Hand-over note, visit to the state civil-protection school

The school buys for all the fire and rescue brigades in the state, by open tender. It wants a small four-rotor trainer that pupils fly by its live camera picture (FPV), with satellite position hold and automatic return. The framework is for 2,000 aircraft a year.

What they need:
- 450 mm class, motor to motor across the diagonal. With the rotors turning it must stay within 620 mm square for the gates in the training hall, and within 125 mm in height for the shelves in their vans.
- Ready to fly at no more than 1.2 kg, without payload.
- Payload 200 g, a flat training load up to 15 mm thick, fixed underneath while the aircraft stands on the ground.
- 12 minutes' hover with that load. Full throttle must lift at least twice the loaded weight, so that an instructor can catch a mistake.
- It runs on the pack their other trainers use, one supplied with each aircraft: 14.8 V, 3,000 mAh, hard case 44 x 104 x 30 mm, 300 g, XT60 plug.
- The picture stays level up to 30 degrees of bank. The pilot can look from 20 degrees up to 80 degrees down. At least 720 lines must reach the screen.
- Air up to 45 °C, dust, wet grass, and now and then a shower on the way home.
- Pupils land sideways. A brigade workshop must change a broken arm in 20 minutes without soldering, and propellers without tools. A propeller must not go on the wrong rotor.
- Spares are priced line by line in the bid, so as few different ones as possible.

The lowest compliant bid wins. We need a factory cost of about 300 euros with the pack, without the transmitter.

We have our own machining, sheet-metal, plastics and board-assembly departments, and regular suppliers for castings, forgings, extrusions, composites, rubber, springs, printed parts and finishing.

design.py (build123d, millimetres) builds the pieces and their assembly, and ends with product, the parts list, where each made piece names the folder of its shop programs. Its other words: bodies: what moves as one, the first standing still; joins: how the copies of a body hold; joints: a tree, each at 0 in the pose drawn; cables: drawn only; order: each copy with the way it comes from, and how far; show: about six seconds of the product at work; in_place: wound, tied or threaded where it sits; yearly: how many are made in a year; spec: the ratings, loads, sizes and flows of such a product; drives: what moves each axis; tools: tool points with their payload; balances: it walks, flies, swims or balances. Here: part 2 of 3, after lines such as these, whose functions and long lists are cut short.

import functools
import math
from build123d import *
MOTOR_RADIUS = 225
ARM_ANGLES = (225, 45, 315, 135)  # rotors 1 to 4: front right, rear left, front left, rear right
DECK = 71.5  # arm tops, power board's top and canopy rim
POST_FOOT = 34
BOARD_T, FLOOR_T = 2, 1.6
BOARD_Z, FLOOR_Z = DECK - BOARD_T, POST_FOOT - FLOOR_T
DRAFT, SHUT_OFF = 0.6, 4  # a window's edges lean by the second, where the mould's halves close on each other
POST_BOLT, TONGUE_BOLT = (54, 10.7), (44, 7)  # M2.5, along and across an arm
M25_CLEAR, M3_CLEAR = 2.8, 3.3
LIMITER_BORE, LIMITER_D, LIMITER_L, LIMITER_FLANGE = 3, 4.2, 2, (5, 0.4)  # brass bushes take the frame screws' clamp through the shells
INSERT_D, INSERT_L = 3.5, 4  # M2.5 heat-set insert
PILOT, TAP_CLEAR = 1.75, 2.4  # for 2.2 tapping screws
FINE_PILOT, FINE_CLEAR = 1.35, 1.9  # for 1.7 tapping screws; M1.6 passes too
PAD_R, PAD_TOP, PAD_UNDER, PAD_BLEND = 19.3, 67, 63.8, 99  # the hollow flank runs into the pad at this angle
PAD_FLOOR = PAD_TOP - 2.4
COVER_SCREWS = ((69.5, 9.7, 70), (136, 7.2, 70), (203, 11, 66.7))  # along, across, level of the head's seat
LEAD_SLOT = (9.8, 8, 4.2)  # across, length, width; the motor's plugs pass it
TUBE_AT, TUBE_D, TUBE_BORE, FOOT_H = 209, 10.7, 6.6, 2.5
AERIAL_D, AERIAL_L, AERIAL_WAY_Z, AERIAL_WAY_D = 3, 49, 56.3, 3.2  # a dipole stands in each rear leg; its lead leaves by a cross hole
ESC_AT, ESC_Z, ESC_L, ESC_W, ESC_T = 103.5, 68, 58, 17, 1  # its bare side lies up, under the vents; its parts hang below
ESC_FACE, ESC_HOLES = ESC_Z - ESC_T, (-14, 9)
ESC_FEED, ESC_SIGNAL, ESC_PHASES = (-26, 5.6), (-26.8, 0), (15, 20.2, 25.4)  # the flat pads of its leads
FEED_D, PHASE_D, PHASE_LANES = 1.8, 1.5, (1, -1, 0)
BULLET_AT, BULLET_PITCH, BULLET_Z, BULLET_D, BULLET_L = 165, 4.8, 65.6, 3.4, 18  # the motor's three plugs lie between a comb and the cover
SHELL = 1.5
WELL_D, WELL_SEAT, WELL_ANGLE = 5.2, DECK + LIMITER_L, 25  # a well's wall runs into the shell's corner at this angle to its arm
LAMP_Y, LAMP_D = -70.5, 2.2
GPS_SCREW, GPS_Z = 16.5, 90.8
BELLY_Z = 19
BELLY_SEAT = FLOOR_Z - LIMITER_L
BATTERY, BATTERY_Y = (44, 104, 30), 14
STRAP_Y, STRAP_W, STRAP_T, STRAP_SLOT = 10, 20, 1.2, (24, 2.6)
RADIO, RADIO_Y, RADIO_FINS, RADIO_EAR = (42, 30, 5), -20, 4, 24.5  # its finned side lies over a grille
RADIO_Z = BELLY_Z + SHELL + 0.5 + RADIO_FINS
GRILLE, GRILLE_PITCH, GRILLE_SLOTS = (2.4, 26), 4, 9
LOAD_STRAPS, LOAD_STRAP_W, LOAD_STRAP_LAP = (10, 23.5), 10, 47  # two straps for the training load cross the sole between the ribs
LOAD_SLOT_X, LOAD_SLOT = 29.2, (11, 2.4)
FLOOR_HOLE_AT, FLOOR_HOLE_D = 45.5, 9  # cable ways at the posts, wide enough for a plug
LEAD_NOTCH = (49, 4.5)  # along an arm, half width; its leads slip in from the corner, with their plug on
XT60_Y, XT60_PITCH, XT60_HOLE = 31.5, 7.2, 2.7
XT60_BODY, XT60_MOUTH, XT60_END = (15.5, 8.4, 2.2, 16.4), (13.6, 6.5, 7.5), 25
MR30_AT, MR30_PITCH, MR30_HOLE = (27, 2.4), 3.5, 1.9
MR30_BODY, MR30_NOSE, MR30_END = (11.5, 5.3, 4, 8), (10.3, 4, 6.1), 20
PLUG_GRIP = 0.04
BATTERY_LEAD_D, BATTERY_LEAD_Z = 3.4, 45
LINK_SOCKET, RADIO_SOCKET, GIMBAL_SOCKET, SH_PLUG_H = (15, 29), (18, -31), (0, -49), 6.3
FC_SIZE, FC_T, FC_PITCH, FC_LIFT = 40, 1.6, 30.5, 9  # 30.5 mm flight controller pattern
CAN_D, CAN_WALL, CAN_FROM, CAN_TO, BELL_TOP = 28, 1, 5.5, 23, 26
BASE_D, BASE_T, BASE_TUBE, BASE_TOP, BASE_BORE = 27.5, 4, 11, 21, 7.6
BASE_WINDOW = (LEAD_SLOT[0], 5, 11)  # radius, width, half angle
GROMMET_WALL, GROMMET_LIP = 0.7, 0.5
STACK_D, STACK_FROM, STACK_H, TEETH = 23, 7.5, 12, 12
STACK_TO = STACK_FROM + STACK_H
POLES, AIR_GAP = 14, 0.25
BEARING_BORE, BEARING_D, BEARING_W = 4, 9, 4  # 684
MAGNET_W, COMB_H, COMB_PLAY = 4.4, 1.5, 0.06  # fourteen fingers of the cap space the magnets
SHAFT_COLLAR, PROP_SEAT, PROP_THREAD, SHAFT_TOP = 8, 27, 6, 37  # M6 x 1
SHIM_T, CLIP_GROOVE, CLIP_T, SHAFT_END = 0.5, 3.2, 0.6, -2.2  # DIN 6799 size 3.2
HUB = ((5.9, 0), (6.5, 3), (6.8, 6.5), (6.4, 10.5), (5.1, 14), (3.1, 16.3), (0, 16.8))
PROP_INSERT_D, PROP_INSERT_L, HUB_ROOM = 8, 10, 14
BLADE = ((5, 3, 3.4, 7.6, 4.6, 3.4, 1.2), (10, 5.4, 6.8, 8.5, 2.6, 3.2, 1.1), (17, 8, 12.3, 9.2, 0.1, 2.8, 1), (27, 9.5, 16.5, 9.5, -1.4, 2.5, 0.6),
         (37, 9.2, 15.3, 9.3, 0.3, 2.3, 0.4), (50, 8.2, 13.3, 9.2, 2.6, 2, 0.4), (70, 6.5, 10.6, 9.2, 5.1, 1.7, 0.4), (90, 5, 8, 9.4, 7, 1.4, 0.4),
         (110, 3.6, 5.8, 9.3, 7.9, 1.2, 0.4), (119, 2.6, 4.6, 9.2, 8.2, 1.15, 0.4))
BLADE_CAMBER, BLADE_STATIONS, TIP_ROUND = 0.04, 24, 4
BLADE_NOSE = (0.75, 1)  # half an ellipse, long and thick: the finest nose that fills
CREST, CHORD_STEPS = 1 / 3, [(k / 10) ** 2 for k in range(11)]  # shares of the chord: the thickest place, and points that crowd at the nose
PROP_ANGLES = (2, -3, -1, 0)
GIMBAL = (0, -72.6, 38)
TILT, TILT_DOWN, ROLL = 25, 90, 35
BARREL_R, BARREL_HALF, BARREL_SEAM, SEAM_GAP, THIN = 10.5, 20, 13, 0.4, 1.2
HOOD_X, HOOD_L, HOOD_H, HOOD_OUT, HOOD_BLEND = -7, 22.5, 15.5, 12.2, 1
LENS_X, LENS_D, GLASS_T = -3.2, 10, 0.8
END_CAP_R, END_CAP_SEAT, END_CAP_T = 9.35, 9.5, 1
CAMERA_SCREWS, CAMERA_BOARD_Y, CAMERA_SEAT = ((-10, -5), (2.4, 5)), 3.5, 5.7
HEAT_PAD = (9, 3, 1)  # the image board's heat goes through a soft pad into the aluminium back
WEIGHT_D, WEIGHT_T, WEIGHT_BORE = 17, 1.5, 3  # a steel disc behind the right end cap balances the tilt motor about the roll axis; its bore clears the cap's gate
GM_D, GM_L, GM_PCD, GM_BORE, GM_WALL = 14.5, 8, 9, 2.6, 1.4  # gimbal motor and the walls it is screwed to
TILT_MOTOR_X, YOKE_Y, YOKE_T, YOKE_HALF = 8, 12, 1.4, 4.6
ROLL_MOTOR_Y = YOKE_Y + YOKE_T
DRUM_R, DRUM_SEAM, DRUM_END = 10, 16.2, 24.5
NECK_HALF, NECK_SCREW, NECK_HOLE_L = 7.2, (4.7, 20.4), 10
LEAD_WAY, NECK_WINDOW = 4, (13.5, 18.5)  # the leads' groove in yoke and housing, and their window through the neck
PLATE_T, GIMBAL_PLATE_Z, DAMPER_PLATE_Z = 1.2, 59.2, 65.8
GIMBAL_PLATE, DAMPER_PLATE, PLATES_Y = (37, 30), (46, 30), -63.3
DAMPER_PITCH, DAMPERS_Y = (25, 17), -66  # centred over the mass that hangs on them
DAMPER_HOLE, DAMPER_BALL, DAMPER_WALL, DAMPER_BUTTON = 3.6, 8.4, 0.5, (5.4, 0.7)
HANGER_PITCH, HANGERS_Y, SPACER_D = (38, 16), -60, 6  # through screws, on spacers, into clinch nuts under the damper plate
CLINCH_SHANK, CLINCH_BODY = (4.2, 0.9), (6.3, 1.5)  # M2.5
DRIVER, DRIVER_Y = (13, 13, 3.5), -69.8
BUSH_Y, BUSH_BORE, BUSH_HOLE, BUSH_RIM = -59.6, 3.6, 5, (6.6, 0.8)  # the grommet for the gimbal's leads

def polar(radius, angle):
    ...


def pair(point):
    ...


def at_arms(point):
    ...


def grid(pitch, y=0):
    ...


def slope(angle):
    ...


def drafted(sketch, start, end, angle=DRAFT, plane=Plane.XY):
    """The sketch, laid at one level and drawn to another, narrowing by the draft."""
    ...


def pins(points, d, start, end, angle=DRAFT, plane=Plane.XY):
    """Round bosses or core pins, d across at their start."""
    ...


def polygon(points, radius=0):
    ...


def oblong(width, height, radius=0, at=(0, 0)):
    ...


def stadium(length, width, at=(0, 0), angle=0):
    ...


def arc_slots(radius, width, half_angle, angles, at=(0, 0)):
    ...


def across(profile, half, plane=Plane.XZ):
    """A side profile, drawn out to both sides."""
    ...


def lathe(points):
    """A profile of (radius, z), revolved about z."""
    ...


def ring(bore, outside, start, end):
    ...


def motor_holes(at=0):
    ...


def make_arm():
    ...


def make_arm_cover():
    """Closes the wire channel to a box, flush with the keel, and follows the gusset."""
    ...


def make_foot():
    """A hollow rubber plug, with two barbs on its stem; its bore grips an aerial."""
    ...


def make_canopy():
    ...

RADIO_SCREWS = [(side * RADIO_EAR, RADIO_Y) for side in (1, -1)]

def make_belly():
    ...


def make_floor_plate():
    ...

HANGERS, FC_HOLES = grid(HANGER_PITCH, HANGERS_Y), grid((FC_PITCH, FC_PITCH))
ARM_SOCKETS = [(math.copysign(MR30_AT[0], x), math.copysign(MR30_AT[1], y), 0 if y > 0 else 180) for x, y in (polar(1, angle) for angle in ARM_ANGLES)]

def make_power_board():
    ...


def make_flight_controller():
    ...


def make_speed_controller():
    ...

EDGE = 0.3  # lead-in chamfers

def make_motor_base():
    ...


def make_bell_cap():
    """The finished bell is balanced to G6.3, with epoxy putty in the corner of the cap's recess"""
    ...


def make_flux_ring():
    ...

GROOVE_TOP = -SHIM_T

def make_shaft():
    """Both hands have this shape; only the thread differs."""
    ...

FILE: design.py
TOOTH_W, YOKE_D, SHOE_T = 1.7, 13.6, 0.7


def make_stator_core():
    with BuildPart() as core:
        with BuildSketch(Plane.XY.offset(STACK_FROM)):
            Circle(STACK_D / 2)
            Circle(STACK_D / 2 - SHOE_T, mode=Mode.SUBTRACT)
            with PolarLocations(STACK_D / 2, TEETH, 180 / TEETH):
                Rectangle(3, 1.5, mode=Mode.SUBTRACT)
            with PolarLocations(STACK_D / 2 - 3, TEETH):
                Rectangle(5.4, TOOTH_W)
            Circle(YOKE_D / 2)
            Circle(BASE_TUBE / 2, mode=Mode.SUBTRACT)
        extrude(amount=STACK_H)
    return core.part


def make_stator_winding():
    """Twelve coils, tied together by the ring of their links."""
    middle, inner, outer = STACK_FROM + STACK_H / 2, YOKE_D / 2 + 0.3, STACK_D / 2 - SHOE_T - 0.4
    with BuildPart() as coil:
        loft([Plane.YZ.offset(r) * oblong(w, STACK_H + h, 1.2, (0, middle)) for r, w, h in ((inner, 3.4, 2.6), (outer, 4.9, 3.8))], ruled=True)
        extrude(Plane.YZ * oblong(TOOTH_W, STACK_H, at=(0, middle)), amount=STACK_D, mode=Mode.SUBTRACT)
    with BuildPart() as winding:
        with PolarLocations(0, TEETH):
            add(coil.part)
        add(ring(2 * inner + 0.6, 2 * inner + 2.4, STACK_FROM - 1.9, STACK_FROM - 0.7))
    return winding.part


def make_magnet():
    inner, outer = STACK_D / 2 + AIR_GAP, CAN_D / 2 - CAN_WALL - 0.02
    with BuildPart() as magnet:
        add(ring(2 * inner, 2 * outer, STACK_FROM, STACK_TO))
        extrude(oblong(4, MAGNET_W, at=(outer, 0)), amount=STACK_TO, mode=Mode.INTERSECT)
    return magnet.part


def blade_stations(count=BLADE_STATIONS):
    """The rows of BLADE at even steps of the radius, on a smooth curve through them."""
    rows = []
    for i in range(count):
        r = BLADE[0][0] + (BLADE[-1][0] - BLADE[0][0]) * i / (count - 1)
        k = min(sum(row[0] <= r for row in BLADE), len(BLADE) - 1) - 1
        before, a, b, after = (BLADE[min(max(j, 0), len(BLADE) - 1)] for j in range(k - 1, k + 3))
        step = b[0] - a[0]
        t = (r - a[0]) / step
        rows.append([(1 + 2 * t) * (1 - t) ** 2 * q + t * (1 - t) ** 2 * step * (u - p) / (b[0] - before[0]) + t * t * (3 - 2 * t) * u
                     + t * t * (t - 1) * step * (v - q) / (after[0] - a[0]) for p, q, u, v in zip(before, a, b, after)])
    return rows


def aerofoil(row, side, least=0, steps=CHORD_STEPS):
    """Points (y, z) from the round nose to the trailing edge: side 1 is the back, -1 the face and 0 the middle.
    With least, the face has stock that keeps the tail so thick."""
    _, ahead, behind, lead, trail, thickness, land = row
    chord, points = ahead + behind, []
    for t in steps:
        nose = BLADE_NOSE[1] * math.sqrt(1 - max(0, 1 - chord * t / BLADE_NOSE[0]) ** 2) * (t < CREST)
        depth = max((thickness - land * CREST) * 2.6 * math.sqrt(t) * (1 - t) + land * t, nose)
        back = lead + (trail - lead) * t + BLADE_CAMBER * chord * 4 * t * (1 - t) + depth / 2
        points.append((ahead - chord * t, back - (1 - side) / 2 * max(depth, least * (t > CREST))))
    return points


@functools.cache
def blade(least):
    tip, ahead, behind = BLADE[-1][:3]
    with BuildPart() as foil:
        for row in blade_stations():
            back, face = aerofoil(row, 1), aerofoil(row, -1, least)
            with BuildSketch(Plane.YZ.offset(row[0])):
                with BuildLine():
                    add(Edge.make_spline([Vector(p) for p in back[::-1] + face[1:]], parameters=list(range(2 * len(back) - 1))))
                    Line(face[-1], back[-1])
                make_face()
        loft()
        # Round tip
        with BuildSketch(Plane.XY.offset(-5)):
            add(oblong(6, 20, at=(tip - 1, 0)))
            add(oblong(20, ahead + behind + 1.6, TIP_ROUND, (tip - 10.1, (ahead - behind) / 2)), mode=Mode.SUBTRACT)
        extrude(amount=20, mode=Mode.SUBTRACT)
    return foil.part


@functools.cache
def two_blades(least=0):
    """The anticlockwise propeller; with least, as it leaves the mould."""
    with BuildPart() as propeller:
        with BuildSketch(Plane.XZ):
            with BuildLine():
                Spline(*HUB, tangents=((0.3, 1), (-1, 0)))
                Polyline(HUB[-1], (0, 0), HUB[0])
            make_face()
        revolve(axis=Axis.Z)
        with PolarLocations(0, 2):
            add(blade(least))
        # Room of the knurled insert, which stands on a pin in the mould; the pin's end cores the crown
        seat, pin = PROP_INSERT_D / 2, PROP_THREAD / 2
        add(lathe([(0, 0), (seat, 0), (seat, PROP_INSERT_L), (pin, PROP_INSERT_L), (pin - 0.1, HUB_ROOM - 2), (1.5, HUB_ROOM), (0, HUB_ROOM)]), mode=Mode.SUBTRACT)
    return propeller.part


def make_propeller_ccw():
    return two_blades()


def make_propeller_cw():
    with BuildPart() as propeller:
        add(mirror(two_blades(), Plane.XZ, mode=Mode.PRIVATE))
    return propeller.part


# ---------------------------------------------------------------- Gimbal

ALONG_Y = Plane(origin=(0, 0, 0), x_dir=(1, 0, 0), z_dir=(0, -1, 0))  # sketches in (x, z); levels are -y
BORE_R = BARREL_R - THIN
BULKHEAD_X = TILT_MOTOR_X - GM_WALL
WEB_X = TILT_MOTOR_X + GM_L
DRUM_WALL_Y = ROLL_MOTOR_Y + GM_L
GM_HOLES = [(side * GM_PCD / 2, 0) for side in (1, -1)]


def about_x(points):
    """A profile of (x, radius), revolved about the tilt axis."""
    with BuildPart() as solid:
        revolve(polygon(points), Axis.X)
    return solid.part


def about_y(points):
    """A profile of (radius, y), revolved about the roll axis."""
    with BuildPart() as solid:
        revolve(polygon(points), Axis.Y)
    return solid.part


def half_barrel(side):
    """One half of the camera's tube, with the rebate for the end cap."""
    end, seat = -BARREL_HALF, END_CAP_T - BARREL_HALF
    with BuildPart() as half:
        add(about_x([(end, END_CAP_SEAT), (end, BARREL_R - 0.3), (end + 0.3, BARREL_R), (BARREL_SEAM, BARREL_R), (BARREL_SEAM, BORE_R),
                     (seat + 1, BORE_R), (seat + 1, BORE_R - 0.7), (seat, BORE_R - 0.7), (seat, END_CAP_SEAT)]))
        split(bisect_by=ALONG_Y, keep=Keep.TOP if side < 0 else Keep.BOTTOM)
    return half.part


def barrel_solid(radius):
    return about_x([(-BARREL_HALF, 0), (-BARREL_HALF, radius), (BARREL_SEAM, radius), (BARREL_SEAM, 0)])


def hood(inset, start, end, angle=1):
    return drafted(stadium(HOOD_L - 2 * inset, HOOD_H - 2 * inset, (HOOD_X, 0)), start, end, angle, ALONG_Y)


def bulkhead_face(y):
    return BULKHEAD_X + y * slope(DRAFT)


def bulkhead(radius):
    """A disc whose inner face leans by the draft."""
    wedge = polygon([(TILT_MOTOR_X, -BARREL_R), (TILT_MOTOR_X, BARREL_R), *[(bulkhead_face(y), y) for y in (BARREL_R, -BARREL_R)]])
    return across(wedge, BARREL_R, Plane.XY) & barrel_solid(radius)


def make_camera_front():
    floor = HOOD_OUT - GLASS_T - 1
    with BuildPart() as shell:
        add(half_barrel(-1))
        add(hood(-0.15, 5, HOOD_OUT, 2) - barrel_solid(BARREL_R - THIN / 2))
        on_barrel = lambda point: abs(math.hypot(point.Y, point.Z) - BARREL_R) < 0.01 and point.Y < -5
        fillet(shell.edges().filter_by(lambda e: on_barrel(e @ 0.5) and abs((e @ 0.5).X - HOOD_X) < HOOD_L / 2 + 0.5), HOOD_BLEND)
        add(hood(THIN, 4, floor), mode=Mode.SUBTRACT)
        add(hood(1.1, HOOD_OUT + 1, HOOD_OUT - GLASS_T, 0), mode=Mode.SUBTRACT)
        add(hood(0.6, floor, HOOD_OUT - GLASS_T, 0))
        add(pins([(LENS_X, 0)], LENS_D, HOOD_OUT, floor - 1, 0, ALONG_Y), mode=Mode.SUBTRACT)
        # Bulkhead for the tilt rotor and bosses for the camera board
        add(bulkhead(BORE_R - 0.25))
        add(split(bulkhead(BORE_R + 0.5), ALONG_Y, mode=Mode.PRIVATE))
        add(pins(CAMERA_SCREWS, 3.7, HOOD_OUT, -CAMERA_BOARD_Y, DRAFT, ALONG_Y) & (barrel_solid(BARREL_R - THIN / 2) + hood(THIN / 2, 4, floor + 0.3)))
        add(pins(CAMERA_SCREWS, FINE_PILOT + 0.05, -CAMERA_BOARD_Y, 1.5, DRAFT, ALONG_Y), mode=Mode.SUBTRACT)
        add(pins(GM_HOLES, FINE_CLEAR, BULKHEAD_X - 0.2, TILT_MOTOR_X, 0, Plane.YZ), mode=Mode.SUBTRACT)
        add(pins([(0, 0)], GM_BORE + 0.8, BULKHEAD_X - 0.2, TILT_MOTOR_X, 0, Plane.YZ), mode=Mode.SUBTRACT)
    return shell.part


PEDESTAL_Y = CAMERA_BOARD_Y + 1 + HEAT_PAD[2]
SCREW_LINE = Vector(CAMERA_SCREWS[1]) - Vector(CAMERA_SCREWS[0])
PEDESTAL = Pos(Vector(CAMERA_SCREWS[0]) + SCREW_LINE / 2) * Rot(0, 0, math.degrees(math.atan2(SCREW_LINE.Y, SCREW_LINE.X)))  # a rib from boss to boss
CAST_DRAFT, CAST_FILLET, CAST_CLEAR = 3, 0.6, 2  # the screws' holes are drilled


def make_camera_back():
    """An aluminium casting: the camera's heat sink."""
    wall = barrel_solid(BARREL_R - THIN / 2)
    with BuildPart() as shell:
        add(half_barrel(1))
        add(drafted(PEDESTAL * stadium(SCREW_LINE.length, HEAT_PAD[1] + 0.6), -BARREL_R, -PEDESTAL_Y, CAST_DRAFT, ALONG_Y) & wall)
        fillet(shell.edges(Select.LAST).filter_by(lambda e: (e @ 0.5).Y > PEDESTAL_Y + 1 and abs((e @ 0.5).X) < BARREL_SEAM - 1), CAST_FILLET)
        add(pins(CAMERA_SCREWS, 6.4, -BARREL_R, -CAMERA_BOARD_Y - 1, CAST_DRAFT, ALONG_Y) & wall)
        add(pins(CAMERA_SCREWS, 3.9, -BARREL_R, -CAMERA_SEAT, CAST_DRAFT, ALONG_Y), mode=Mode.SUBTRACT)
        add(pins(CAMERA_SCREWS, CAST_CLEAR, -BARREL_R, 0, 0, ALONG_Y), mode=Mode.SUBTRACT)
    return shell.part


def weight_plan():
    with BuildSketch() as plan:
        Circle(WEIGHT_D / 2)
        Circle(WEIGHT_BORE / 2, mode=Mode.SUBTRACT)
    return plan.sketch


def make_balance_weight():
    with BuildPart() as disc:
        extrude(weight_plan(), amount=WEIGHT_T)
    return disc.part


def make_end_cap():
    """A disc with a ring round a shallow field."""
    with BuildPart() as disc:
        add(lathe([(0, 0), (END_CAP_R, 0), (END_CAP_R, END_CAP_T), (END_CAP_R - 0.2, END_CAP_T + 0.3), (END_CAP_R - 1.4, END_CAP_T + 0.3), (END_CAP_R - 1.6, END_CAP_T), (0, END_CAP_T)]))
    return disc.part


YOKE_X = BARREL_SEAM + SEAM_GAP
YOKE_BACK = ROLL_MOTOR_Y + 2.4
LEAD_WINDOW = (1.3, 4.4)  # from the tilt drum into the arm


def ledge_gap():
    """The end cap's ledge is left off where the leads leave the tilt drum"""
    start, end = WEB_X + GM_WALL, BARREL_HALF
    return about_x([(start, 0), (start, END_CAP_SEAT), (end, END_CAP_SEAT), (end, 0)]) & drafted(oblong(BARREL_HALF, LEAD_WINDOW[1], at=(end, 0)), 0, -YOKE_BACK, 0, ALONG_Y)


def make_yoke():
    seat = BARREL_HALF - END_CAP_T
    with BuildPart() as yoke:
        # Tilt drum, the arm behind it, and the reach across to the roll hub
        add(about_x([(YOKE_X, 0), (YOKE_X, BARREL_R), (BARREL_HALF - 0.3, BARREL_R), (BARREL_HALF, BARREL_R - 0.3), (BARREL_HALF, 0)]))
        add(drafted(oblong(BARREL_HALF - YOKE_X - 0.4, 2 * YOKE_HALF + 0.6, 1.5, ((BARREL_HALF + YOKE_X) / 2, 0)), -7, -YOKE_BACK, 1, ALONG_Y))
        add(drafted(oblong(YOKE_X - 5, 2 * YOKE_HALF, at=((YOKE_X + 9) / 2, 0)), -YOKE_Y, -YOKE_BACK, 1, ALONG_Y))
        add(drafted(oblong(2, 2 * YOKE_HALF, at=(YOKE_X + 1, 0)), -7, -YOKE_Y, 0, ALONG_Y))
        add(about_y([(0, YOKE_Y), (DRUM_R, YOKE_Y), (DRUM_R - 0.1, DRUM_SEAM), (0, DRUM_SEAM)]))
        # Motor rooms, cap seat and wire way
        add(about_y([(0, ROLL_MOTOR_Y), (DRUM_R - THIN - 0.1, ROLL_MOTOR_Y), (DRUM_R - THIN, DRUM_SEAM), (0, DRUM_SEAM)]), mode=Mode.SUBTRACT)
        add(about_x([(YOKE_X, 0), (YOKE_X, BORE_R), (WEB_X, BORE_R - 0.1), (WEB_X, 0)]), mode=Mode.SUBTRACT)
        add(about_x([(WEB_X + GM_WALL, 0), (WEB_X + GM_WALL, BORE_R - 0.7), (seat, BORE_R - 0.7), (seat, END_CAP_SEAT), (BARREL_HALF, END_CAP_SEAT), (BARREL_HALF, 0)]),
            mode=Mode.SUBTRACT)
        add(drafted(oblong(3.6, 2 * YOKE_HALF - 2.6, 0.6, (seat - 2.1, 0)), -YOKE_BACK - 1, -BARREL_R - 0.2, 1, ALONG_Y), mode=Mode.SUBTRACT)
        add(drafted(oblong(*LEAD_WINDOW, at=(seat - 0.95, 0)), -YOKE_BACK, -BORE_R + 1.5, 0, ALONG_Y), mode=Mode.SUBTRACT)
        add(ledge_gap(), mode=Mode.SUBTRACT)
        # The leads go on through a notch in the arm and a groove across the hub, into the roll motor's hollow shaft
        add(drafted(oblong(5.5, LEAD_WAY + 0.1, at=(YOKE_X + 0.25, 0)), -YOKE_BACK - 1, -YOKE_Y + 0.2, 1, ALONG_Y), mode=Mode.SUBTRACT)
        add(drafted(oblong(YOKE_X + 2, LEAD_WAY, at=(YOKE_X / 2 - 1, 0)), -YOKE_Y + 1, -ROLL_MOTOR_Y, 0, ALONG_Y), mode=Mode.SUBTRACT)
        add(pins([p[::-1] for p in GM_HOLES], FINE_CLEAR, WEB_X, seat, 0, Plane.YZ), mode=Mode.SUBTRACT)
        add(pins([(0, 0)], GM_BORE + 1.4, WEB_X, seat, 0, Plane.YZ), mode=Mode.SUBTRACT)
        add(pins([p[::-1] for p in GM_HOLES], FINE_CLEAR, -YOKE_Y, -ROLL_MOTOR_Y, 0, ALONG_Y), mode=Mode.SUBTRACT)
    return yoke.part


NECK_TOP = GIMBAL_PLATE_Z - GIMBAL[2]
NECK_SCREWS = [(side * NECK_SCREW[0], NECK_SCREW[1]) for side in (1, -1)]


def make_roll_housing():
    front = DRUM_SEAM + SEAM_GAP
    with BuildPart() as housing:
        add(about_y([(0, front), (DRUM_R, front), (DRUM_R - 0.15, DRUM_END), (0, DRUM_END)]))
        add(drafted(oblong(2 * NECK_HALF, NECK_TOP - 5, at=(0, (NECK_TOP + 5) / 2)), -front, -DRUM_END, DRAFT, ALONG_Y))
        # Motor room, recess for the screw heads, and the leads' way up the back and through the neck
        add(about_y([(0, front), (DRUM_R - THIN, front), (DRUM_R - THIN - 0.1, DRUM_WALL_Y), (0, DRUM_WALL_Y)]), mode=Mode.SUBTRACT)
        add(about_y([(0, DRUM_WALL_Y + GM_WALL), (DRUM_R - THIN - 0.3, DRUM_WALL_Y + GM_WALL), (DRUM_R - THIN - 0.2, DRUM_END), (0, DRUM_END)]), mode=Mode.SUBTRACT)
        low, high = NECK_WINDOW
        for start, depth in ((DRUM_R - 3, DRUM_WALL_Y + GM_WALL), (DRUM_R + 0.3, front + THIN), (low, front - 1)):
            add(drafted(oblong(LEAD_WAY + 0.6, high - start, 0.6, (0, (start + high) / 2)), -DRUM_END, -depth, 1, ALONG_Y), mode=Mode.SUBTRACT)
        add(pins(GM_HOLES, FINE_CLEAR, -DRUM_WALL_Y, -DRUM_END, 0, ALONG_Y), mode=Mode.SUBTRACT)
        add(pins([(0, 0)], GM_BORE + 1.4, -DRUM_WALL_Y, -DRUM_END, 0, ALONG_Y), mode=Mode.SUBTRACT)
        add(pins(NECK_SCREWS, PILOT + 0.05, NECK_TOP, NECK_TOP - NECK_HOLE_L), mode=Mode.SUBTRACT)
    return housing.part


DAMPERS = grid(DAMPER_PITCH, DAMPERS_Y)


def gimbal_plate_plan():
    with BuildSketch() as plan:
        add(oblong(*GIMBAL_PLATE, 3, (0, PLATES_Y)))
        add(oblong(13, 3.6, 1.5, (0, PLATES_Y - GIMBAL_PLATE[1] / 2)), mode=Mode.SUBTRACT)
        with Locations(*DAMPERS):
            Circle(DAMPER_HOLE / 2, mode=Mode.SUBTRACT)
        with Locations(*[(x, y + GIMBAL[1]) for x, y in NECK_SCREWS]):
            Circle(TAP_CLEAR / 2, mode=Mode.SUBTRACT)
        with Locations((0, BUSH_Y)):
            Circle(BUSH_HOLE / 2, mode=Mode.SUBTRACT)
    return plan.sketch


def make_gimbal_plate():
    with BuildPart() as plate:
        extrude(gimbal_plate_plan(), amount=PLATE_T)
    return plate.part


def damper_plate_plan():
    with BuildSketch() as plan:
        add(oblong(*DAMPER_PLATE, 4, (0, PLATES_Y)))
        with Locations(*DAMPERS):
            Circle(DAMPER_HOLE / 2, mode=Mode.SUBTRACT)
        with Locations(*HANGERS):
            Circle(CLINCH_SHANK[0] / 2, mode=Mode.SUBTRACT)
        add(oblong(15, 22, 3, (0, PLATES_Y - 0.5)), mode=Mode.SUBTRACT)
    return plan.sketch


def make_damper_plate():
    with BuildPart() as plate:
        extrude(damper_plate_plan(), amount=PLATE_T)
    return plate.part


# ---------------------------------------------------------------- Bought parts


def screw(d, length, head, point, key=0):
    """A screw about its bearing face; head is its outline, key its hexagon socket, else it has a cross recess."""
    top = head[-1][1]
    with BuildPart() as part:
        add(lathe([(0, -length), (point[0] / 2, -length), (d / 2, point[1] - length), (d / 2, 0), *[(w / 2, z) for w, z in head], (0, top)]))
        with BuildSketch(Plane.XY.offset(top)):
            if key:
                RegularPolygon(key / 2, 6, major_radius=False)
            else:
                Rectangle(0.9 * d, 0.25 * d)
                Rectangle(0.25 * d, 0.9 * d)
        extrude(amount=-0.55 * top, mode=Mode.SUBTRACT)
    return part.part


def make_cap_screw(length):
    return screw(2.5, length, ((4.5, 0), (4.5, 2.25), (4.1, 2.5)), (1.9, 0.3), 2)


def make_button_screw(length):
    return screw(3, length, ((5.7, 0), (5.7, 0.25), (5.2, 0.66), (2.6, 1.65)), (2.3, 0.36), 2)


def make_tapping_screw(d, length):
    return screw(d, length, ((1.9 * d, 0), (1.9 * d, 0.48 * d), (1.28 * d, 0.83 * d)), (0.18 * d, 0.8 * d))


def make_pan_screw():
    return screw(1.6, 3, ((3.2, 0), (3.2, 0.58), (2, 1.3)), (1.2, 0.19))


def make_sleeve(bore, outside, start, end):
    """Inserts, spacers, bearing rings, the shim and the sleeved bullet plugs."""
    with BuildPart() as sleeve:
        add(ring(bore, outside, start, end))
    return sleeve.part


def make_collared(bore, shank, collar):
    """A clinch nut or a compression limiter: shank and collar, (across, long), lie below and above z = 0."""
    with BuildPart() as bush:
        add(ring(bore, shank[0], -shank[1], 0))
        add(ring(bore, collar[0], 0, collar[1]))
    return bush.part


def make_clip():
    with BuildPart() as clip:
        with BuildSketch():
            Circle(3.5)
            Circle(CLIP_GROOVE / 2, mode=Mode.SUBTRACT)
            add(polygon([(0, 1.3), (4, 1.7), (4, -1.7), (0, -1.3)]), mode=Mode.SUBTRACT)
        extrude(amount=CLIP_T)
    return clip.part

def make_battery():
    """A hard-cased pack; its two leads leave the tail end."""
    with BuildPart() as pack:
        Box(*BATTERY, align=(Align.CENTER, Align.CENTER, Align.MIN))
        fillet(pack.edges().filter_by(Axis.Y), 3)
    return pack.part


def keyed(width, height, start, end, level):
    """A plug's section, bevelled on one side so that it goes in one way only, drawn out along y."""
    with BuildPart() as body:
        with Locations((0, (start + end) / 2, level)):
            Box(width, end - start, height)
        chamfer(body.edges().filter_by(Axis.Y).group_by(Axis.X)[0], height / 4)
    return body.part


def angled_socket(body, places, hole):
    """A housing on the board, with its pins bent down through the holes."""
    width, height, start, end = body
    with BuildPart() as socket:
        add(keyed(width, height, start, end, height / 2))
        for x in places:
            add(pins([(x, 0)], hole - 0.2, height / 2, -BOARD_T - 0.8, 0))
            add(pins([(x, height / 2)], hole, hole / 2 + 0.1, -start, 0, ALONG_Y))
    return socket.part


def make_battery_socket():
    width, height, depth = XT60_MOUTH
    with BuildPart() as socket:
        add(angled_socket(XT60_BODY, (XT60_PITCH / 2, -XT60_PITCH / 2), XT60_HOLE))
        add(keyed(width - PLUG_GRIP, height - PLUG_GRIP, XT60_BODY[3] - depth, XT60_END, XT60_BODY[1] / 2), mode=Mode.SUBTRACT)
    return socket.part


def make_battery_plug():
    (width, height, _, mouth), (*nose, depth) = XT60_BODY, XT60_MOUTH
    with BuildPart() as plug:
        add(keyed(*nose, mouth - depth, mouth, height / 2))
        add(keyed(width, height - 0.4, mouth, XT60_END, height / 2))
    return plug.part


def make_arm_socket():
    (_, height, _, shoulder), (*nose, depth) = MR30_BODY, MR30_NOSE
    with BuildPart() as socket:
        add(angled_socket(MR30_BODY, (MR30_PITCH, 0, -MR30_PITCH), MR30_HOLE))
        add(keyed(*nose, shoulder, shoulder + depth, height / 2))
    return socket.part


def make_arm_plug():
    (width, height, _, shoulder), (nose_w, nose_h, depth) = MR30_BODY, MR30_NOSE
    with BuildPart() as plug:
        add(keyed(width, height - 0.2, shoulder, MR30_END, height / 2))
        add(keyed(nose_w - PLUG_GRIP, nose_h - PLUG_GRIP, 0, shoulder + depth, height / 2), mode=Mode.SUBTRACT)
    return plug.part


def make_strap():
    """A rubberised band round the battery and the floor plate; on the left it is drawn back through its buckle and laid on itself."""
    low, high, outside = FLOOR_Z, POST_FOOT + BATTERY[2], BATTERY[0] / 2 + STRAP_T
    with BuildPart() as strap:
        for grown, mode in ((STRAP_T, Mode.ADD), (0, Mode.SUBTRACT)):
            with BuildSketch(Plane.XZ) as loop:
                with Locations((0, (low + high) / 2)):
                    Rectangle(BATTERY[0] + 2 * grown, high - low + 2 * grown)
                fillet(loop.vertices().group_by(Axis.Y)[-1], 3 + grown)
            extrude(amount=STRAP_W / 2, both=True, mode=mode)
        extrude(Plane.YZ.offset(outside) * oblong(STRAP_W, 21, at=(0, high - 17.5)), amount=STRAP_T)
        extrude(Plane.YZ.offset(outside) * oblong(STRAP_W + 4, 6, 1.5, (0, high - 6)), amount=2)
    return strap.part


def make_load_strap():
    """A band through two of the sole's slots, drawn without a load: closed on itself under the belly."""
    low, high, outside = BELLY_Z, BELLY_Z + SHELL + 0.2, LOAD_SLOT_X + STRAP_T / 2
    middle = (0, (low + high) / 2)
    with BuildPart() as strap:
        add(across(oblong(2 * outside, high - low + 2 * STRAP_T, at=middle), LOAD_STRAP_W / 2))
        add(across(oblong(2 * (outside - STRAP_T), high - low, at=middle), LOAD_STRAP_W), mode=Mode.SUBTRACT)
        add(across(oblong(LOAD_STRAP_LAP, STRAP_T, at=(0, low - 1.5 * STRAP_T)), LOAD_STRAP_W / 2))
    return strap.part


def make_radio():
    """A flat aluminium case with two ears, and fins on its underside."""
    with BuildPart() as radio:
        add(make_module(RADIO))
        extrude(Plane.XY.offset(1) * stadium(2 * RADIO_EAR + 5.5, 5.5), amount=1)
        add(pins([(x, 0) for x, _ in RADIO_SCREWS], TAP_CLEAR, 0, 3, 0), mode=Mode.SUBTRACT)
        with BuildSketch():
            with GridLocations(GRILLE_PITCH, 0, GRILLE_SLOTS + 1, 1):
                Rectangle(1, RADIO[1] - 1)
        extrude(amount=-RADIO_FINS)
    return radio.part


def make_aerial():
    with BuildPart() as dipole:
        Cylinder(AERIAL_D / 2, AERIAL_L, align=(Align.CENTER, Align.CENTER, Align.MIN))
        chamfer(dipole.edges().filter_by(GeomType.CIRCLE), EDGE)
    return dipole.part


def make_heat_pad():
    with BuildPart() as pad:
        extrude(ALONG_Y.offset(-PEDESTAL_Y) * (PEDESTAL * oblong(*HEAT_PAD[:2])), amount=HEAT_PAD[2])
    return pad.part


def make_gimbal_grommet():
    rim, lip = BUSH_RIM
    with BuildPart() as grommet:
        add(ring(BUSH_BORE, rim, -lip, PLATE_T + lip))
        add(ring(BUSH_HOLE, rim, 0, PLATE_T), mode=Mode.SUBTRACT)
    return grommet.part


def make_grommet():
    """Lines the window through which the phases leave the motor's base."""
    radius, width, half_angle = BASE_WINDOW
    with BuildPart() as grommet:
        extrude(arc_slots(radius, width, half_angle, [90]), amount=BASE_T)
        extrude(Plane.XY.offset(BASE_T) * arc_slots(radius, width + 2 * GROMMET_LIP, half_angle, [90]), amount=GROMMET_WALL)
        extrude(arc_slots(radius, width - 2 * GROMMET_WALL, half_angle, [90]), amount=BASE_T + GROMMET_WALL, mode=Mode.SUBTRACT)
    return grommet.part


DAMPER_SPAN = DAMPER_PLATE_Z - GIMBAL_PLATE_Z - PLATE_T


def make_damper():
    """A hollow silicone ball with a button at each end, about its middle."""
    ball, neck, button, rim = DAMPER_SPAN / 2, DAMPER_HOLE / 2, DAMPER_BUTTON[0] / 2, DAMPER_SPAN / 2 + PLATE_T + DAMPER_BUTTON[1]
    bore, foot = neck - DAMPER_WALL, (button - DAMPER_WALL / 2, ball - DAMPER_WALL)
    end = ((button, ball), (neck, ball), (neck, ball + PLATE_T), (button, ball + PLATE_T), (button, rim - 0.4), (button - 0.6, rim), (bore, rim), (bore, foot[1]), foot)
    with BuildPart() as damper:
        with BuildSketch(Plane.XZ):
            with BuildLine():
                for (r, z), girth in ((end[0], DAMPER_BALL / 2), (foot, DAMPER_BALL / 2 - DAMPER_WALL)):
                    ThreePointArc((r, -z), (girth, 0), (r, z))
                for side in (1, -1):
                    Polyline(*[(r, side * z) for r, z in end])
            make_face()
        revolve(axis=Axis.Z)
    return damper.part


def make_module(size):
    """A cased or sleeved electronic unit."""
    with BuildPart() as case:
        extrude(oblong(*size[:2], 1.5), amount=size[2])
        chamfer(case.edges().group_by(Axis.Z)[-1], 0.6)
    return case.part


def make_gps():
    """Board, with a 25 mm ceramic patch above it and the receiver's shield below."""
    with BuildPart() as gps:
        extrude(oblong(2 * GPS_SCREW + 6, 28, 2), amount=-1)
        extrude(oblong(25, 25, 2), amount=4)
        extrude(oblong(18, 24, 0.5), amount=-3.5)
        add(pins([(GPS_SCREW, 0), (-GPS_SCREW, 0)], TAP_CLEAR, 0, -1, 0), mode=Mode.SUBTRACT)
    return gps.part


def make_rubber_mount():
    with BuildPart() as mount:
        add(lathe([(0, 4), (1.5, 4), (1.5, 0), (3, 0), (3, 2.5), (2.6, 3.5), (2.6, FC_LIFT - 3.5), (3, FC_LIFT - 2.5), (3, FC_LIFT), (1.5, FC_LIFT),
                   (1.5, FC_LIFT - 4), (0, FC_LIFT - 4)]))
    return mount.part


def make_light_pipe():
    with BuildPart() as pipe:
        add(lathe([(0, 0), (LAMP_D / 2, 0), (LAMP_D / 2, 5.6), (0.7, 6.1), (0, 6.2)]))
    return pipe.part


GM_FACE = 2.2  # thickness of a gimbal motor's two tapped faces


def make_gimbal_stator():
    with BuildPart() as stator:
        add(lathe([(GM_BORE / 2, 0), (GM_D / 2, 0), (GM_D / 2, GM_FACE), (6, GM_FACE), (6, GM_L - GM_FACE - 0.1), (GM_BORE / 2, GM_L - GM_FACE - 0.1)]))
        add(pins(GM_HOLES, 1.6, 0, GM_FACE, 0), mode=Mode.SUBTRACT)
    return stator.part


def make_gimbal_rotor():
    with BuildPart() as rotor:
        add(lathe([(GM_BORE / 2, GM_L), (GM_D / 2, GM_L), (GM_D / 2, GM_FACE + 0.2), (6.1, GM_FACE + 0.2), (6.1, GM_L - GM_FACE), (GM_BORE / 2, GM_L - GM_FACE)]))
        add(pins(GM_HOLES, 1.6, GM_L, GM_L - GM_FACE, 0), mode=Mode.SUBTRACT)
    return rotor.part


def make_camera_module():
    """Image board, M8 holder and lens."""
    front = HOOD_OUT - GLASS_T - 0.3
    with BuildPart() as module:
        add(drafted(oblong(17.4, 14.4, 1, (-3.8, 0)), -CAMERA_BOARD_Y, -CAMERA_BOARD_Y - 1, 0, ALONG_Y))
        with Locations(ALONG_Y.location * Pos(LENS_X, 0)):
            add(lathe([(0, -CAMERA_BOARD_Y), (4.8, -CAMERA_BOARD_Y), (4.8, 2), (4, 2), (4, front - 3), (LENS_D / 2 - 0.2, front - 3), (LENS_D / 2 - 0.2, front),
                       (4.2, front), (2.4, front - 1), (1.4, front - 0.5), (0, front - 0.3)]))
        add(pins(CAMERA_SCREWS, FINE_CLEAR, 0, -BARREL_R, 0, ALONG_Y), mode=Mode.SUBTRACT)
    return module.part


def make_glass():
    with BuildPart() as glass:
        add(hood(1.25, HOOD_OUT - GLASS_T, HOOD_OUT, 0))
    return glass.part


# ---------------------------------------------------------------- Places

DOWN = Rot(180, 0, 0)
ARMS = [Rot(0, 0, angle) for angle in ARM_ANGLES]
MOTORS = [arm * Pos(MOTOR_RADIUS, 0, PAD_TOP) for arm in ARMS]
ROTORS = [Pos(motor.position) * Rot(0, 0, angle) for motor, angle in zip(MOTORS, PROP_ANGLES)]
YOKE = Pos(GIMBAL)
CAMERA = YOKE * Rot(-TILT, 0, 0)
TO_RIGHT, TO_LEFT, TO_NOSE, TO_TAIL = Rot(0, -90, 0), Rot(0, 90, 0), Rot(90, 0, 0), Rot(-90, 0, 0)
ROLL_MOTOR = YOKE * Pos(0, DRUM_WALL_Y, 0) * TO_NOSE
ROLL_ROTOR = ROLL_MOTOR * Rot(0, 0, 90)
TILT_STATOR = YOKE * Pos(WEB_X, 0, 0) * TO_RIGHT
TILT_ROTOR = CAMERA * Pos(WEB_X, 0, 0) * TO_RIGHT * Rot(0, 0, 90)
ROTOR_SCREWS = [*[ROLL_ROTOR * Pos(*p, GM_L + GM_WALL) for p in GM_HOLES], *[CAMERA * Pos(bulkhead_face(y), y, 0) * TO_RIGHT for y, _ in GM_HOLES]]
BEARING_LEVELS = (0, BASE_TOP - BEARING_W)
FC_Z = DECK + FC_LIFT
BATTERY_SOCKET, ARM_PLUGS = Pos(0, XT60_Y, DECK), [Pos(x, y, DECK) * Rot(0, 0, angle) for x, y, angle in ARM_SOCKETS]
REAR_ARMS = (1, 3)

if __name__ == "__main__":
    arm, cover, foot, esc = make_arm(), make_arm_cover(), make_foot(), make_speed_controller()
    base, core, winding, bell, can, magnet, shaft = make_motor_base(), make_stator_core(), make_stator_winding(), make_bell_cap(), make_flux_ring(), make_magnet(), make_shaft()
    inner, outer = make_sleeve(BEARING_BORE, 5.6, 0, BEARING_W), make_sleeve(5.9, BEARING_D, 0, BEARING_W)
    shim, clip = make_sleeve(BEARING_BORE + 0.1, 5.6, -SHIM_T, 0), make_clip()
    insert, prop_insert = make_sleeve(2.5, INSERT_D, -INSERT_L, 0), make_sleeve(PROP_THREAD, PROP_INSERT_D, -PROP_INSERT_L, 0)
    spacer, clinch, mount = make_sleeve(M25_CLEAR, SPACER_D, DAMPER_PLATE_Z + PLATE_T - BOARD_Z, 0), make_collared(2.5, CLINCH_SHANK, CLINCH_BODY), make_rubber_mount()
    limiter, arm_socket, arm_plug, dipole = make_collared(LIMITER_BORE, (LIMITER_D, LIMITER_L), LIMITER_FLANGE), make_arm_socket(), make_arm_plug(), make_aerial()
    grommet, bullet = make_grommet(), make_sleeve(PHASE_D, BULLET_D, -BULLET_L / 2, BULLET_L / 2)
    damper, end_cap, gimbal_stator, gimbal_rotor = make_damper(), make_end_cap(), make_gimbal_stator(), make_gimbal_rotor()
    frame_screw, board_screw, motor_screw, mount_screw = make_cap_screw(8), make_cap_screw(6), make_button_screw(6), make_button_screw(5)
    long_screw, short_screw, camera_screw, pan_screw = make_tapping_screw(2.2, 6.5), make_tapping_screw(1.7, 5), make_tapping_screw(1.7, 6), make_pan_screw()
    assembly = Compound(children=[
        *[place * arm for place in ARMS],  # Arm
        *[place * cover for place in ARMS],  # Arm cover
        *[place * Pos(TUBE_AT, 0, 0) * foot for place in ARMS],  # Foot
        *[place * Pos(ESC_AT, 0, ESC_Z) * DOWN * esc for place in ARMS],  # Speed controller
        *[ARMS[k] * Pos(TUBE_AT, 0, FOOT_H) * dipole for k in REAR_ARMS],  # Aerial
        Pos(0, 0, 0) * make_canopy(),  # Canopy-1
        Pos(0, 0, 0) * make_belly(),  # Belly-1
        Pos(0, 0, FLOOR_Z) * make_floor_plate(),  # Floor plate-1
        Pos(0, 0, BOARD_Z) * make_power_board(),  # Power board-1
        Pos(0, 0, FC_Z) * make_flight_controller(),  # Flight controller-1
        *[Pos(*p, DECK) * mount for p in FC_HOLES],  # Rubber mount
        Pos(0, 0, GPS_Z) * make_gps(),  # GPS-1
        Pos(0, RADIO_Y, RADIO_Z) * make_radio(),  # Radio-1
        Pos(0, LAMP_Y, DECK + 1.5) * make_light_pipe(),  # Light pipe-1
        Pos(0, BATTERY_Y, POST_FOOT) * make_battery(),  # Battery-1
        BATTERY_SOCKET * make_battery_socket(),  # Battery socket-1
        BATTERY_SOCKET * make_battery_plug(),  # Battery plug-1
        *[place * arm_socket for place in ARM_PLUGS],  # Arm socket
        *[place * arm_plug for place in ARM_PLUGS],  # Arm plug
        Pos(0, STRAP_Y, 0) * make_strap(),  # Strap-1
        *[Pos(0, y, 0) * make_load_strap() for y in LOAD_STRAPS],  # Load strap
        *[place * base for place in MOTORS],  # Motor base
        *[place * core for place in MOTORS],  # Stator core
        *[place * winding for place in MOTORS],  # Stator winding
        *[place * grommet for place in MOTORS],  # Grommet
        *[place * Pos(BULLET_AT, lane * BULLET_PITCH, BULLET_Z) * TO_LEFT * bullet for place in ARMS for lane in PHASE_LANES],  # Phase plug
        *[place * Pos(0, 0, z) * outer for place in MOTORS for z in BEARING_LEVELS],  # Bearing outer ring
        *[place * Pos(0, 0, z) * inner for place in ROTORS for z in BEARING_LEVELS],  # Bearing inner ring
        *[place * shaft for place in ROTORS[:2]],  # Shaft RH
        *[place * shaft for place in ROTORS[2:]],  # Shaft LH
        *[place * bell for place in ROTORS],  # Bell cap
        *[place * can for place in ROTORS],  # Flux ring
        *[place * Rot(0, 0, 360 * k / POLES) * magnet for place in ROTORS for k in range(POLES)],  # Magnet
        *[place * shim for place in ROTORS],  # Shim
        *[place * Pos(0, 0, GROOVE_TOP - CLIP_T) * clip for place in ROTORS],  # Clip
        *[place * Pos(0, 0, PROP_SEAT) * make_propeller_ccw() for place in ROTORS[:2]],  # Propeller CCW
        *[place * Pos(0, 0, PROP_SEAT) * make_propeller_cw() for place in ROTORS[2:]],  # Propeller CW
        *[place * Pos(0, 0, PROP_SEAT) * DOWN * prop_insert for place in ROTORS[:2]],  # Hub insert RH
        *[place * Pos(0, 0, PROP_SEAT) * DOWN * prop_insert for place in ROTORS[2:]],  # Hub insert LH
        Pos(0, 0, DAMPER_PLATE_Z) * make_damper_plate(),  # Damper plate-1
        *[Pos(*p, BOARD_Z) * spacer for p in HANGERS],  # Spacer
        *[Pos(*p, DAMPER_PLATE_Z) * DOWN * clinch for p in HANGERS],  # Clinch nut
        *[Pos(*p, DAMPER_PLATE_Z - DAMPER_SPAN / 2) * damper for p in DAMPERS],  # Damper
        Pos(0, 0, GIMBAL_PLATE_Z) * make_gimbal_plate(),  # Gimbal plate-1
        Pos(0, BUSH_Y, GIMBAL_PLATE_Z) * make_gimbal_grommet(),  # Gimbal grommet-1
        Pos(0, DRIVER_Y, GIMBAL_PLATE_Z + PLATE_T) * make_module(DRIVER),  # Gimbal driver-1
        YOKE * make_roll_housing(),  # Roll housing-1
        YOKE * make_yoke(),  # Yoke-1
        *[place * gimbal_stator for place in (ROLL_MOTOR, TILT_STATOR)],  # Gimbal stator
        *[place * gimbal_rotor for place in (ROLL_ROTOR, TILT_ROTOR)],  # Gimbal rotor
        CAMERA * make_camera_front(),  # Camera front-1
        CAMERA * make_camera_back(),  # Camera back-1
        CAMERA * make_camera_module(),  # Camera module-1
        CAMERA * make_heat_pad(),  # Thermal pad-1
        CAMERA * Pos(END_CAP_T - BARREL_HALF, 0, 0) * TO_LEFT * make_balance_weight(),  # Balance weight-1
        CAMERA * make_glass(),  # Camera glass-1
        YOKE * Pos(BARREL_HALF - END_CAP_T, 0, 0) * TO_LEFT * end_cap,  # End cap-1
        CAMERA * Pos(END_CAP_T - BARREL_HALF, 0, 0) * TO_RIGHT * end_cap,  # End cap-2
        *[Pos(*p, BOARD_Z) * insert for p in at_arms(POST_BOLT) + at_arms(TONGUE_BOLT)],  # Top insert
        *[Pos(*p, POST_FOOT) * DOWN * insert for p in at_arms(POST_BOLT)],  # Post insert
        *[Pos(*p, z) * way * limiter for z, way in ((WELL_SEAT, Pos()), (BELLY_SEAT, DOWN)) for p in at_arms(POST_BOLT)],  # Limiter
        *[Pos(*p, WELL_SEAT + LIMITER_FLANGE[1]) * frame_screw for p in at_arms(POST_BOLT)],  # Canopy screw
        *[Pos(*p, BELLY_SEAT - LIMITER_FLANGE[1]) * DOWN * frame_screw for p in at_arms(POST_BOLT)],  # Belly screw
        *[Pos(*p, DECK) * board_screw for p in at_arms(TONGUE_BOLT)],  # Board screw
        *[Pos(*p, DECK) * frame_screw for p in HANGERS],  # Hanger screw
        *[place * Pos(*p, PAD_FLOOR) * DOWN * motor_screw for place in ARMS for p in motor_holes(MOTOR_RADIUS)],  # Motor screw
        *[place * Pos(p) * short_screw for place in ARMS for seat in COVER_SCREWS for p in pair(seat)],  # Cover screw
        *[place * Pos(ESC_AT + x, 0, ESC_FACE) * DOWN * short_screw for place in ARMS for x in ESC_HOLES],  # Controller screw
        *[Pos(*p, RADIO_Z + 2) * long_screw for p in RADIO_SCREWS],  # Radio screw
        *[Pos(side * GPS_SCREW, 0, GPS_Z - 1) * DOWN * long_screw for side in (1, -1)],  # GPS screw
        *[Pos(*p, z) * way * mount_screw for z, way in ((BOARD_Z, DOWN), (FC_Z + FC_T, Pos())) for p in FC_HOLES],  # Mount screw
        *[YOKE * Pos(*p, NECK_TOP + PLATE_T) * long_screw for p in NECK_SCREWS],  # Neck screw
        *[place * Pos(*p, -GM_WALL) * DOWN * pan_screw for place in (ROLL_MOTOR, TILT_STATOR) for p in GM_HOLES],  # Stator screw
        *[place * pan_screw for place in ROTOR_SCREWS],  # Rotor screw
        *[CAMERA * Pos(x, CAMERA_SEAT, z) * TO_TAIL * camera_screw for x, z in CAMERA_SCREWS],  # Camera screw
    ])

# ---------------------------------------------------------------- Product


def copies(name, count, group=0):
    """The names of one group of a piece's copies."""
    return [f"{name}-{group * count + k + 1}" for k in range(count)]


def handed(k):
    """Shaft, propeller and hub insert of rotor k."""
    thread, spin = (("RH", "CCW"), ("LH", "CW"))[k // 2]
    return [f"{name}-{k % 2 + 1}" for name in (f"Shaft {thread}", f"Propeller {spin}", f"Hub insert {thread}")]


def put(names, way=None, travel=20):
    step = {"put": [names] if isinstance(names, str) else names}
    return {**step, "from": list(way), "travel": travel} if way else step


UP, BELOW, LEFT, RIGHT, NOSE, TAIL = (0, 0, 1), (0, 0, -1), (1, 0, 0), (-1, 0, 0), (0, -1, 0), (0, 1, 0)
LENS_WAY = (0, *polar(1, 180 - TILT))
BEHIND_LENS = tuple(-v for v in LENS_WAY)


def arm_steps(k):
    n, (shaft_, _, _) = k + 1, handed(k)
    lower, upper = ([f"Bearing {part} ring-{2 * k + j}" for part in ("outer", "inner")] for j in (1, 2))
    aerial = [{"group": f"foot {n}", "steps": [put(f"Foot-{n}"), put(f"Aerial-{REAR_ARMS.index(k) + 1}", UP)]}] if k in REAR_ARMS else []
    return [
        *aerial,
        {"group": f"bell {n}", "steps": [put(f"Bell cap-{n}"), put(shaft_, UP, 35), put(f"Flux ring-{n}", BELOW, 30), put(copies("Magnet", POLES, k), BELOW, 30)]},
        # The bell goes in while the base is open below, with a tube behind the upper bearing's inner ring; a flat punch then takes both rings of the lower one
        {"group": f"motor {n}", "steps": [put(f"Motor base-{n}"), put(upper, UP), put(f"Grommet-{n}", UP, 25), put([f"Stator core-{n}", f"Stator winding-{n}"], UP, 25),
                                          put(f"@bell {n}", UP, 35), put(lower, BELOW), put(f"Shim-{n}", BELOW), put(f"Clip-{n}", (*polar(-1, PROP_ANGLES[k]), 0))]},
        {"group": f"arm {n}", "steps": [put(f"Arm-{n}"), put(copies("Top insert", 2, k) + copies("Top insert", 2, k + 4), UP), put(copies("Post insert", 2, k), BELOW),
                                        put(f"@foot {n}" if aerial else f"Foot-{n}", BELOW, 60), put(f"@motor {n}", UP), put(copies("Motor screw", 4, k), BELOW, 70),
                                        put(f"Speed controller-{n}", BELOW, 40), put(copies("Controller screw", 2, k), BELOW, 40), put(copies("Phase plug", 3, k), BELOW, 40),
                                        put(f"Arm cover-{n}", BELOW, 70), put(copies("Cover screw", 6, k), UP)]},
        {"group": f"propeller {n}", "steps": [put(handed(k)[2]), put(handed(k)[1], UP)]},  # the hub is moulded round its insert
    ]


def rotor_joins(k):
    n, (shaft_, propeller, hub_insert) = k + 1, handed(k)
    return [
        # The brass inserts are drawn at their holes' size; their knurl is 0.4 larger, and is melted in with a hot tip
        *[[name, f"Arm-{n}", "press"] for name in copies("Top insert", 2, k) + copies("Top insert", 2, k + 4) + copies("Post insert", 2, k)],
        *[[name, f"Motor base-{n}", "press"] for name in copies("Bearing outer ring", 2, k)],
        # The ground journal is a push fit, so that the bell draws out once its clip is off
        *[[name, shaft_, "press"] for name in copies("Bearing inner ring", 2, k)],
        *[[name, f"Flux ring-{n}", "glue"] for name in [*copies("Magnet", POLES, k), f"Bell cap-{n}"]],
        *[[f"{name}-{n}", f"Motor base-{n}", "glue"] for name in ("Stator core", "Grommet")],
        [shaft_, f"Bell cap-{n}", "press"], [f"Clip-{n}", shaft_, "snap"], [f"Foot-{n}", f"Arm-{n}", "press"], [propeller, hub_insert, "overmould"],
        [f"Arm socket-{n}", "Power board-1", "solder"], [f"Arm plug-{n}", f"Arm socket-{n}", "press"],
    ]


BEND = 3.5  # the cables' bend radius, in diameters


def cable(d, colour, corners, bodies=None):
    """A cable that runs straight from corner to corner, and round each in an arc."""
    spots, bodies = [Vector(p) for p in corners], bodies or ["frame"] * len(corners)
    through = [(bodies[0], spots[0], spots[1] - spots[0])]
    for body, before, corner, after in zip(bodies[1:], spots, spots[1:], spots[2:]):
        into, out = (corner - before).normalized(), (after - corner).normalized()
        half = into.get_angle(out) / 2
        reach, sag = BEND * d * slope(half), BEND * d * (1 / math.cos(math.radians(half)) - 1)
        crown = [(body, corner + (out - into).normalized() * sag, into + out)] if half > 25 else []
        through += [(body, corner - into * reach, into), *crown, (body, corner + out * reach, out)] if reach > 0.3 else [(body, corner, into + out)]
    through.append((bodies[-1], spots[-1], spots[-1] - spots[-2]))
    return {"d": d, "finish": f"{colour} rubber", "through": [[body, [round(v, 3) for v in p], [round(v, 3) for v in way.normalized()]] for body, p, way in through]}


def placed(place, points):
    return [tuple((place * Pos(p)).position) for p in points]


def arm_cables(arm, plug):
    """Feed, throttle and return bow up through the power board's notch, slack enough to draw their plug."""
    wires = []
    for side, d, colour, (x, y) in ((-1, FEED_D, "red", ESC_FEED), (0, 1, "white", ESC_SIGNAL), (1, FEED_D, "black", ESC_FEED)):
        level, lane = ESC_FACE - d / 2, side * (LEAD_NOTCH[1] - 1.1)
        ends = [(-side * MR30_PITCH, MR30_END + behind, MR30_BODY[1] / 2) for behind in (4, 0)]
        wires.append(cable(d, colour, placed(arm, [(ESC_AT + x, side * y, level), (67, lane, level - 0.5), (58, lane, 65.2), (52, lane, 78)]) + placed(plug, ends)))
    # The phases run side by side through their plugs, past the leg and up through the grommet
    for pad, lane in zip(ESC_PHASES, PHASE_LANES):
        out, end = lane * (PHASE_D + 0.1), MOTOR_RADIUS + lane * (PHASE_D + 0.3)
        start = [(ESC_AT + pad, 0, ESC_FACE - PHASE_D / 2), (ESC_AT + pad + 6, 3.1 * lane, BULLET_Z - 0.3), (141, 3.1 * lane, BULLET_Z)]
        plugs = [(BULLET_AT + step * 0.75 * BULLET_L, lane * BULLET_PITCH, BULLET_Z) for step in (-1, 1)]
        wires.append(cable(PHASE_D, "black", placed(arm, [*start, *plugs, (193, 2.5 + 1.2 * out, 65.5), (204.8 - 0.54 * out, 6.6 + 0.84 * out, 64.1), (210, 9 + out, 63.7),
                                                          (215, 11.8 + 0.8 * out, 62.2), (end, LEAD_SLOT[0] + 0.4, 62.2), (end, LEAD_SLOT[0] - 0.4, PAD_TOP + CAN_FROM)])))
    return wires


def aerial_lead(k):
    """Screened, from the dipole in a rear leg, over the speed controller and down the post; it lies slack in the belly, so that it plugs in before that is shut."""
    side, over, level = math.copysign(1, polar(1, ARM_ANGLES[k])[0]), ESC_Z + 0.8, RADIO_Z + RADIO[2] / 2
    leg = [(TUBE_AT, 0, FOOT_H + AERIAL_L), (TUBE_AT, 0, AERIAL_WAY_Z), (TUBE_AT, -7.8, AERIAL_WAY_Z), (TUBE_AT, -7.8, 64.2), (197, -7.8, 64.2)]
    channel = [(185, -8.7, 66.5), (158, -8.7, 66.5), (146, -3.3, over), (86, -3.3, over), (73, -1.5, over), (63, -1.5, 65.5)]
    post = [(52.5, -1.5, 65.5), (52.5, -1.5, 43), (FLOOR_HOLE_AT, -1.5, 37), (FLOOR_HOLE_AT, -1.5, 23)]
    belly = [(side * x, y, z) for x, y, z in ((39, 21, 23), (32, 12, 23), (38, -0.5, 25), (17, -0.5, level), (17, RADIO_Y + RADIO[1] / 2, level))]
    return cable(1.1, "black", placed(ARMS[k], leg + channel + post) + belly)


def radio_lead():
    """Up the front left post, and through the power board's notch."""
    level = RADIO_Z + RADIO[2] / 2
    post = [(FLOOR_HOLE_AT, 0, 23), (FLOOR_HOLE_AT, 0, 38), (50.4, -1.5, 50), (50.4, -1.5, 77), (44, -4, 85)]
    return cable(FEED_D, "black", [(RADIO[0] / 2, -10, level), (38, -10, 25), (38, -23, 23), *placed(ARMS[2], post), (*RADIO_SOCKET, 85), (*RADIO_SOCKET, DECK + SH_PLUG_H)])


FC_PLUG_Z, DRIVER_TOP = FC_Z + FC_T + 1.5, GIMBAL_PLATE_Z + PLATE_T + DRIVER[2]
FINE_LEAD, FINE_PITCH, PHASE_PAD_R = 0.55, 0.6, 1.65


def to_driver(x, lane):
    """Up the roll housing's back, through its neck and the grommet, onto the driver's pads."""
    back, window, bush, pads = DRUM_END - 0.7 - lane, sum(NECK_WINDOW) / 2 - lane, BUSH_Y - GIMBAL[1] + lane, DRIVER_TOP - GIMBAL[2] - 1.2 + lane
    return placed(YOKE, [(x, back, DRUM_R), (x, back, window), (x, bush, window), (x, bush, pads), (x, DRIVER_Y + DRIVER[1] / 2 - GIMBAL[1], pads)])


def from_yoke(start, layer, lane, bodies):
    """Along the yoke's groove and through the roll motor's hollow shaft, where the leads twist."""
    x, y = BARREL_HALF - 1.95 + layer, YOKE_Y + 0.4 + layer
    way = placed(YOKE, [(x, 7, lane), (x, y, lane), (layer, y, lane), (layer, DRUM_END - 0.7 - lane, lane)])
    return cable(FINE_LEAD, "black", [*start, *way, *to_driver(layer, lane)], bodies + ["yoke"] * 3 + ["frame"] * 6)


def camera_lead(layer):
    """A micro-coaxial line from the image board, through the tilt motor's hollow shaft."""
    start = placed(CAMERA, [(3 - layer, CAMERA_BOARD_Y, FINE_PITCH), (3 - layer, -layer, FINE_PITCH)]) + placed(YOKE, [(BARREL_HALF - 1.95 + layer, -layer, FINE_PITCH)])
    return from_yoke(start, layer, FINE_PITCH, ["camera", "camera", "yoke"])


def tilt_lead(layer, lane, pad):
    y, z = polar(PHASE_PAD_R, pad)
    return from_yoke(placed(YOKE, [(WEB_X - 0.3, y, z), (BARREL_HALF - 1.95 + layer, y, z)]), layer, lane, ["yoke"] * 2)


def roll_lead(side, lane):
    x, z = polar(PHASE_PAD_R, 90 - side * (145 - 40 * lane))
    return cable(FINE_LEAD, "black", placed(YOKE, [(x, DRUM_WALL_Y - 0.3, z), (x, DRUM_END - 0.7 - lane, z)]) + to_driver(1.5 * side * FINE_PITCH, lane))


LAYERS, TAIL_END = (FINE_PITCH / 2, -FINE_PITCH / 2), BATTERY_Y + BATTERY[1] / 2
cables = [
    # The pack's own leads come round behind it to their plug
    *[cable(BATTERY_LEAD_D, colour, [(side * XT60_PITCH / 2, y, z) for y, z in ((TAIL_END, BATTERY_LEAD_Z), (TAIL_END + 12.5, BATTERY_LEAD_Z), (TAIL_END + 12.5, 63),
                                                                                *[(XT60_Y + XT60_END + behind, DECK + XT60_BODY[1] / 2) for behind in (5.5, 0)])])
      for side, colour in ((1, "red"), (-1, "black"))],
    *[wire for arm, plug in zip(ARMS, ARM_PLUGS) for wire in arm_cables(arm, plug)],
    *map(aerial_lead, REAR_ARMS),
    radio_lead(),
    # The flight controller floats on two loops, 50 long
    *[cable(1, "grey", [(side * x, y, z) for x, y, z in ((*LINK_SOCKET, DECK + SH_PLUG_H), (*LINK_SOCKET, 84.5), (28, 19, 86), (32, 0, FC_PLUG_Z), (FC_SIZE / 2, 0, FC_PLUG_Z))])
      for side in (1, -1)],
    # The GPS cable is long enough to lift the canopy and reach its plug
    cable(1, "grey", [(0, FC_SIZE / 2, FC_PLUG_Z), (0, 27, FC_PLUG_Z), (9, 24, 91.5), (24, 9, 92), (24, -12, 92), (9, -25, 90), (0, -23, GPS_Z - 2.2), (0, -12, GPS_Z - 2.2)]),
    *[cable(1.1, colour, [(x, DRIVER_Y + 3.8, DRIVER_TOP), (x, -64.5, 76), (x, -57, 82), (x, GIMBAL_SOCKET[1], 82), (x, GIMBAL_SOCKET[1], DECK + SH_PLUG_H)])
      for x, colour in ((1.3, "red"), (0, "black"), (-1.3, "grey"))],
    *map(camera_lead, LAYERS),
    *map(tilt_lead, LAYERS * 2, (0, 0, -FINE_PITCH, -FINE_PITCH), (170, 195, 220, 245)),
    *[roll_lead(side, lane) for side in (1, -1) for lane in (0, FINE_PITCH)],
]


def made(folder, material, finish="#2b2a27 plastic"):
    return {"folder": folder, "material": material, "finish": finish}


def bought(name, finish, material=None, grams=None, threads=None):
    facts = {"bought": name, "finish": finish, "material": material, "grams": grams, "threads": threads}
    return {word: value for word, value in facts.items() if value}
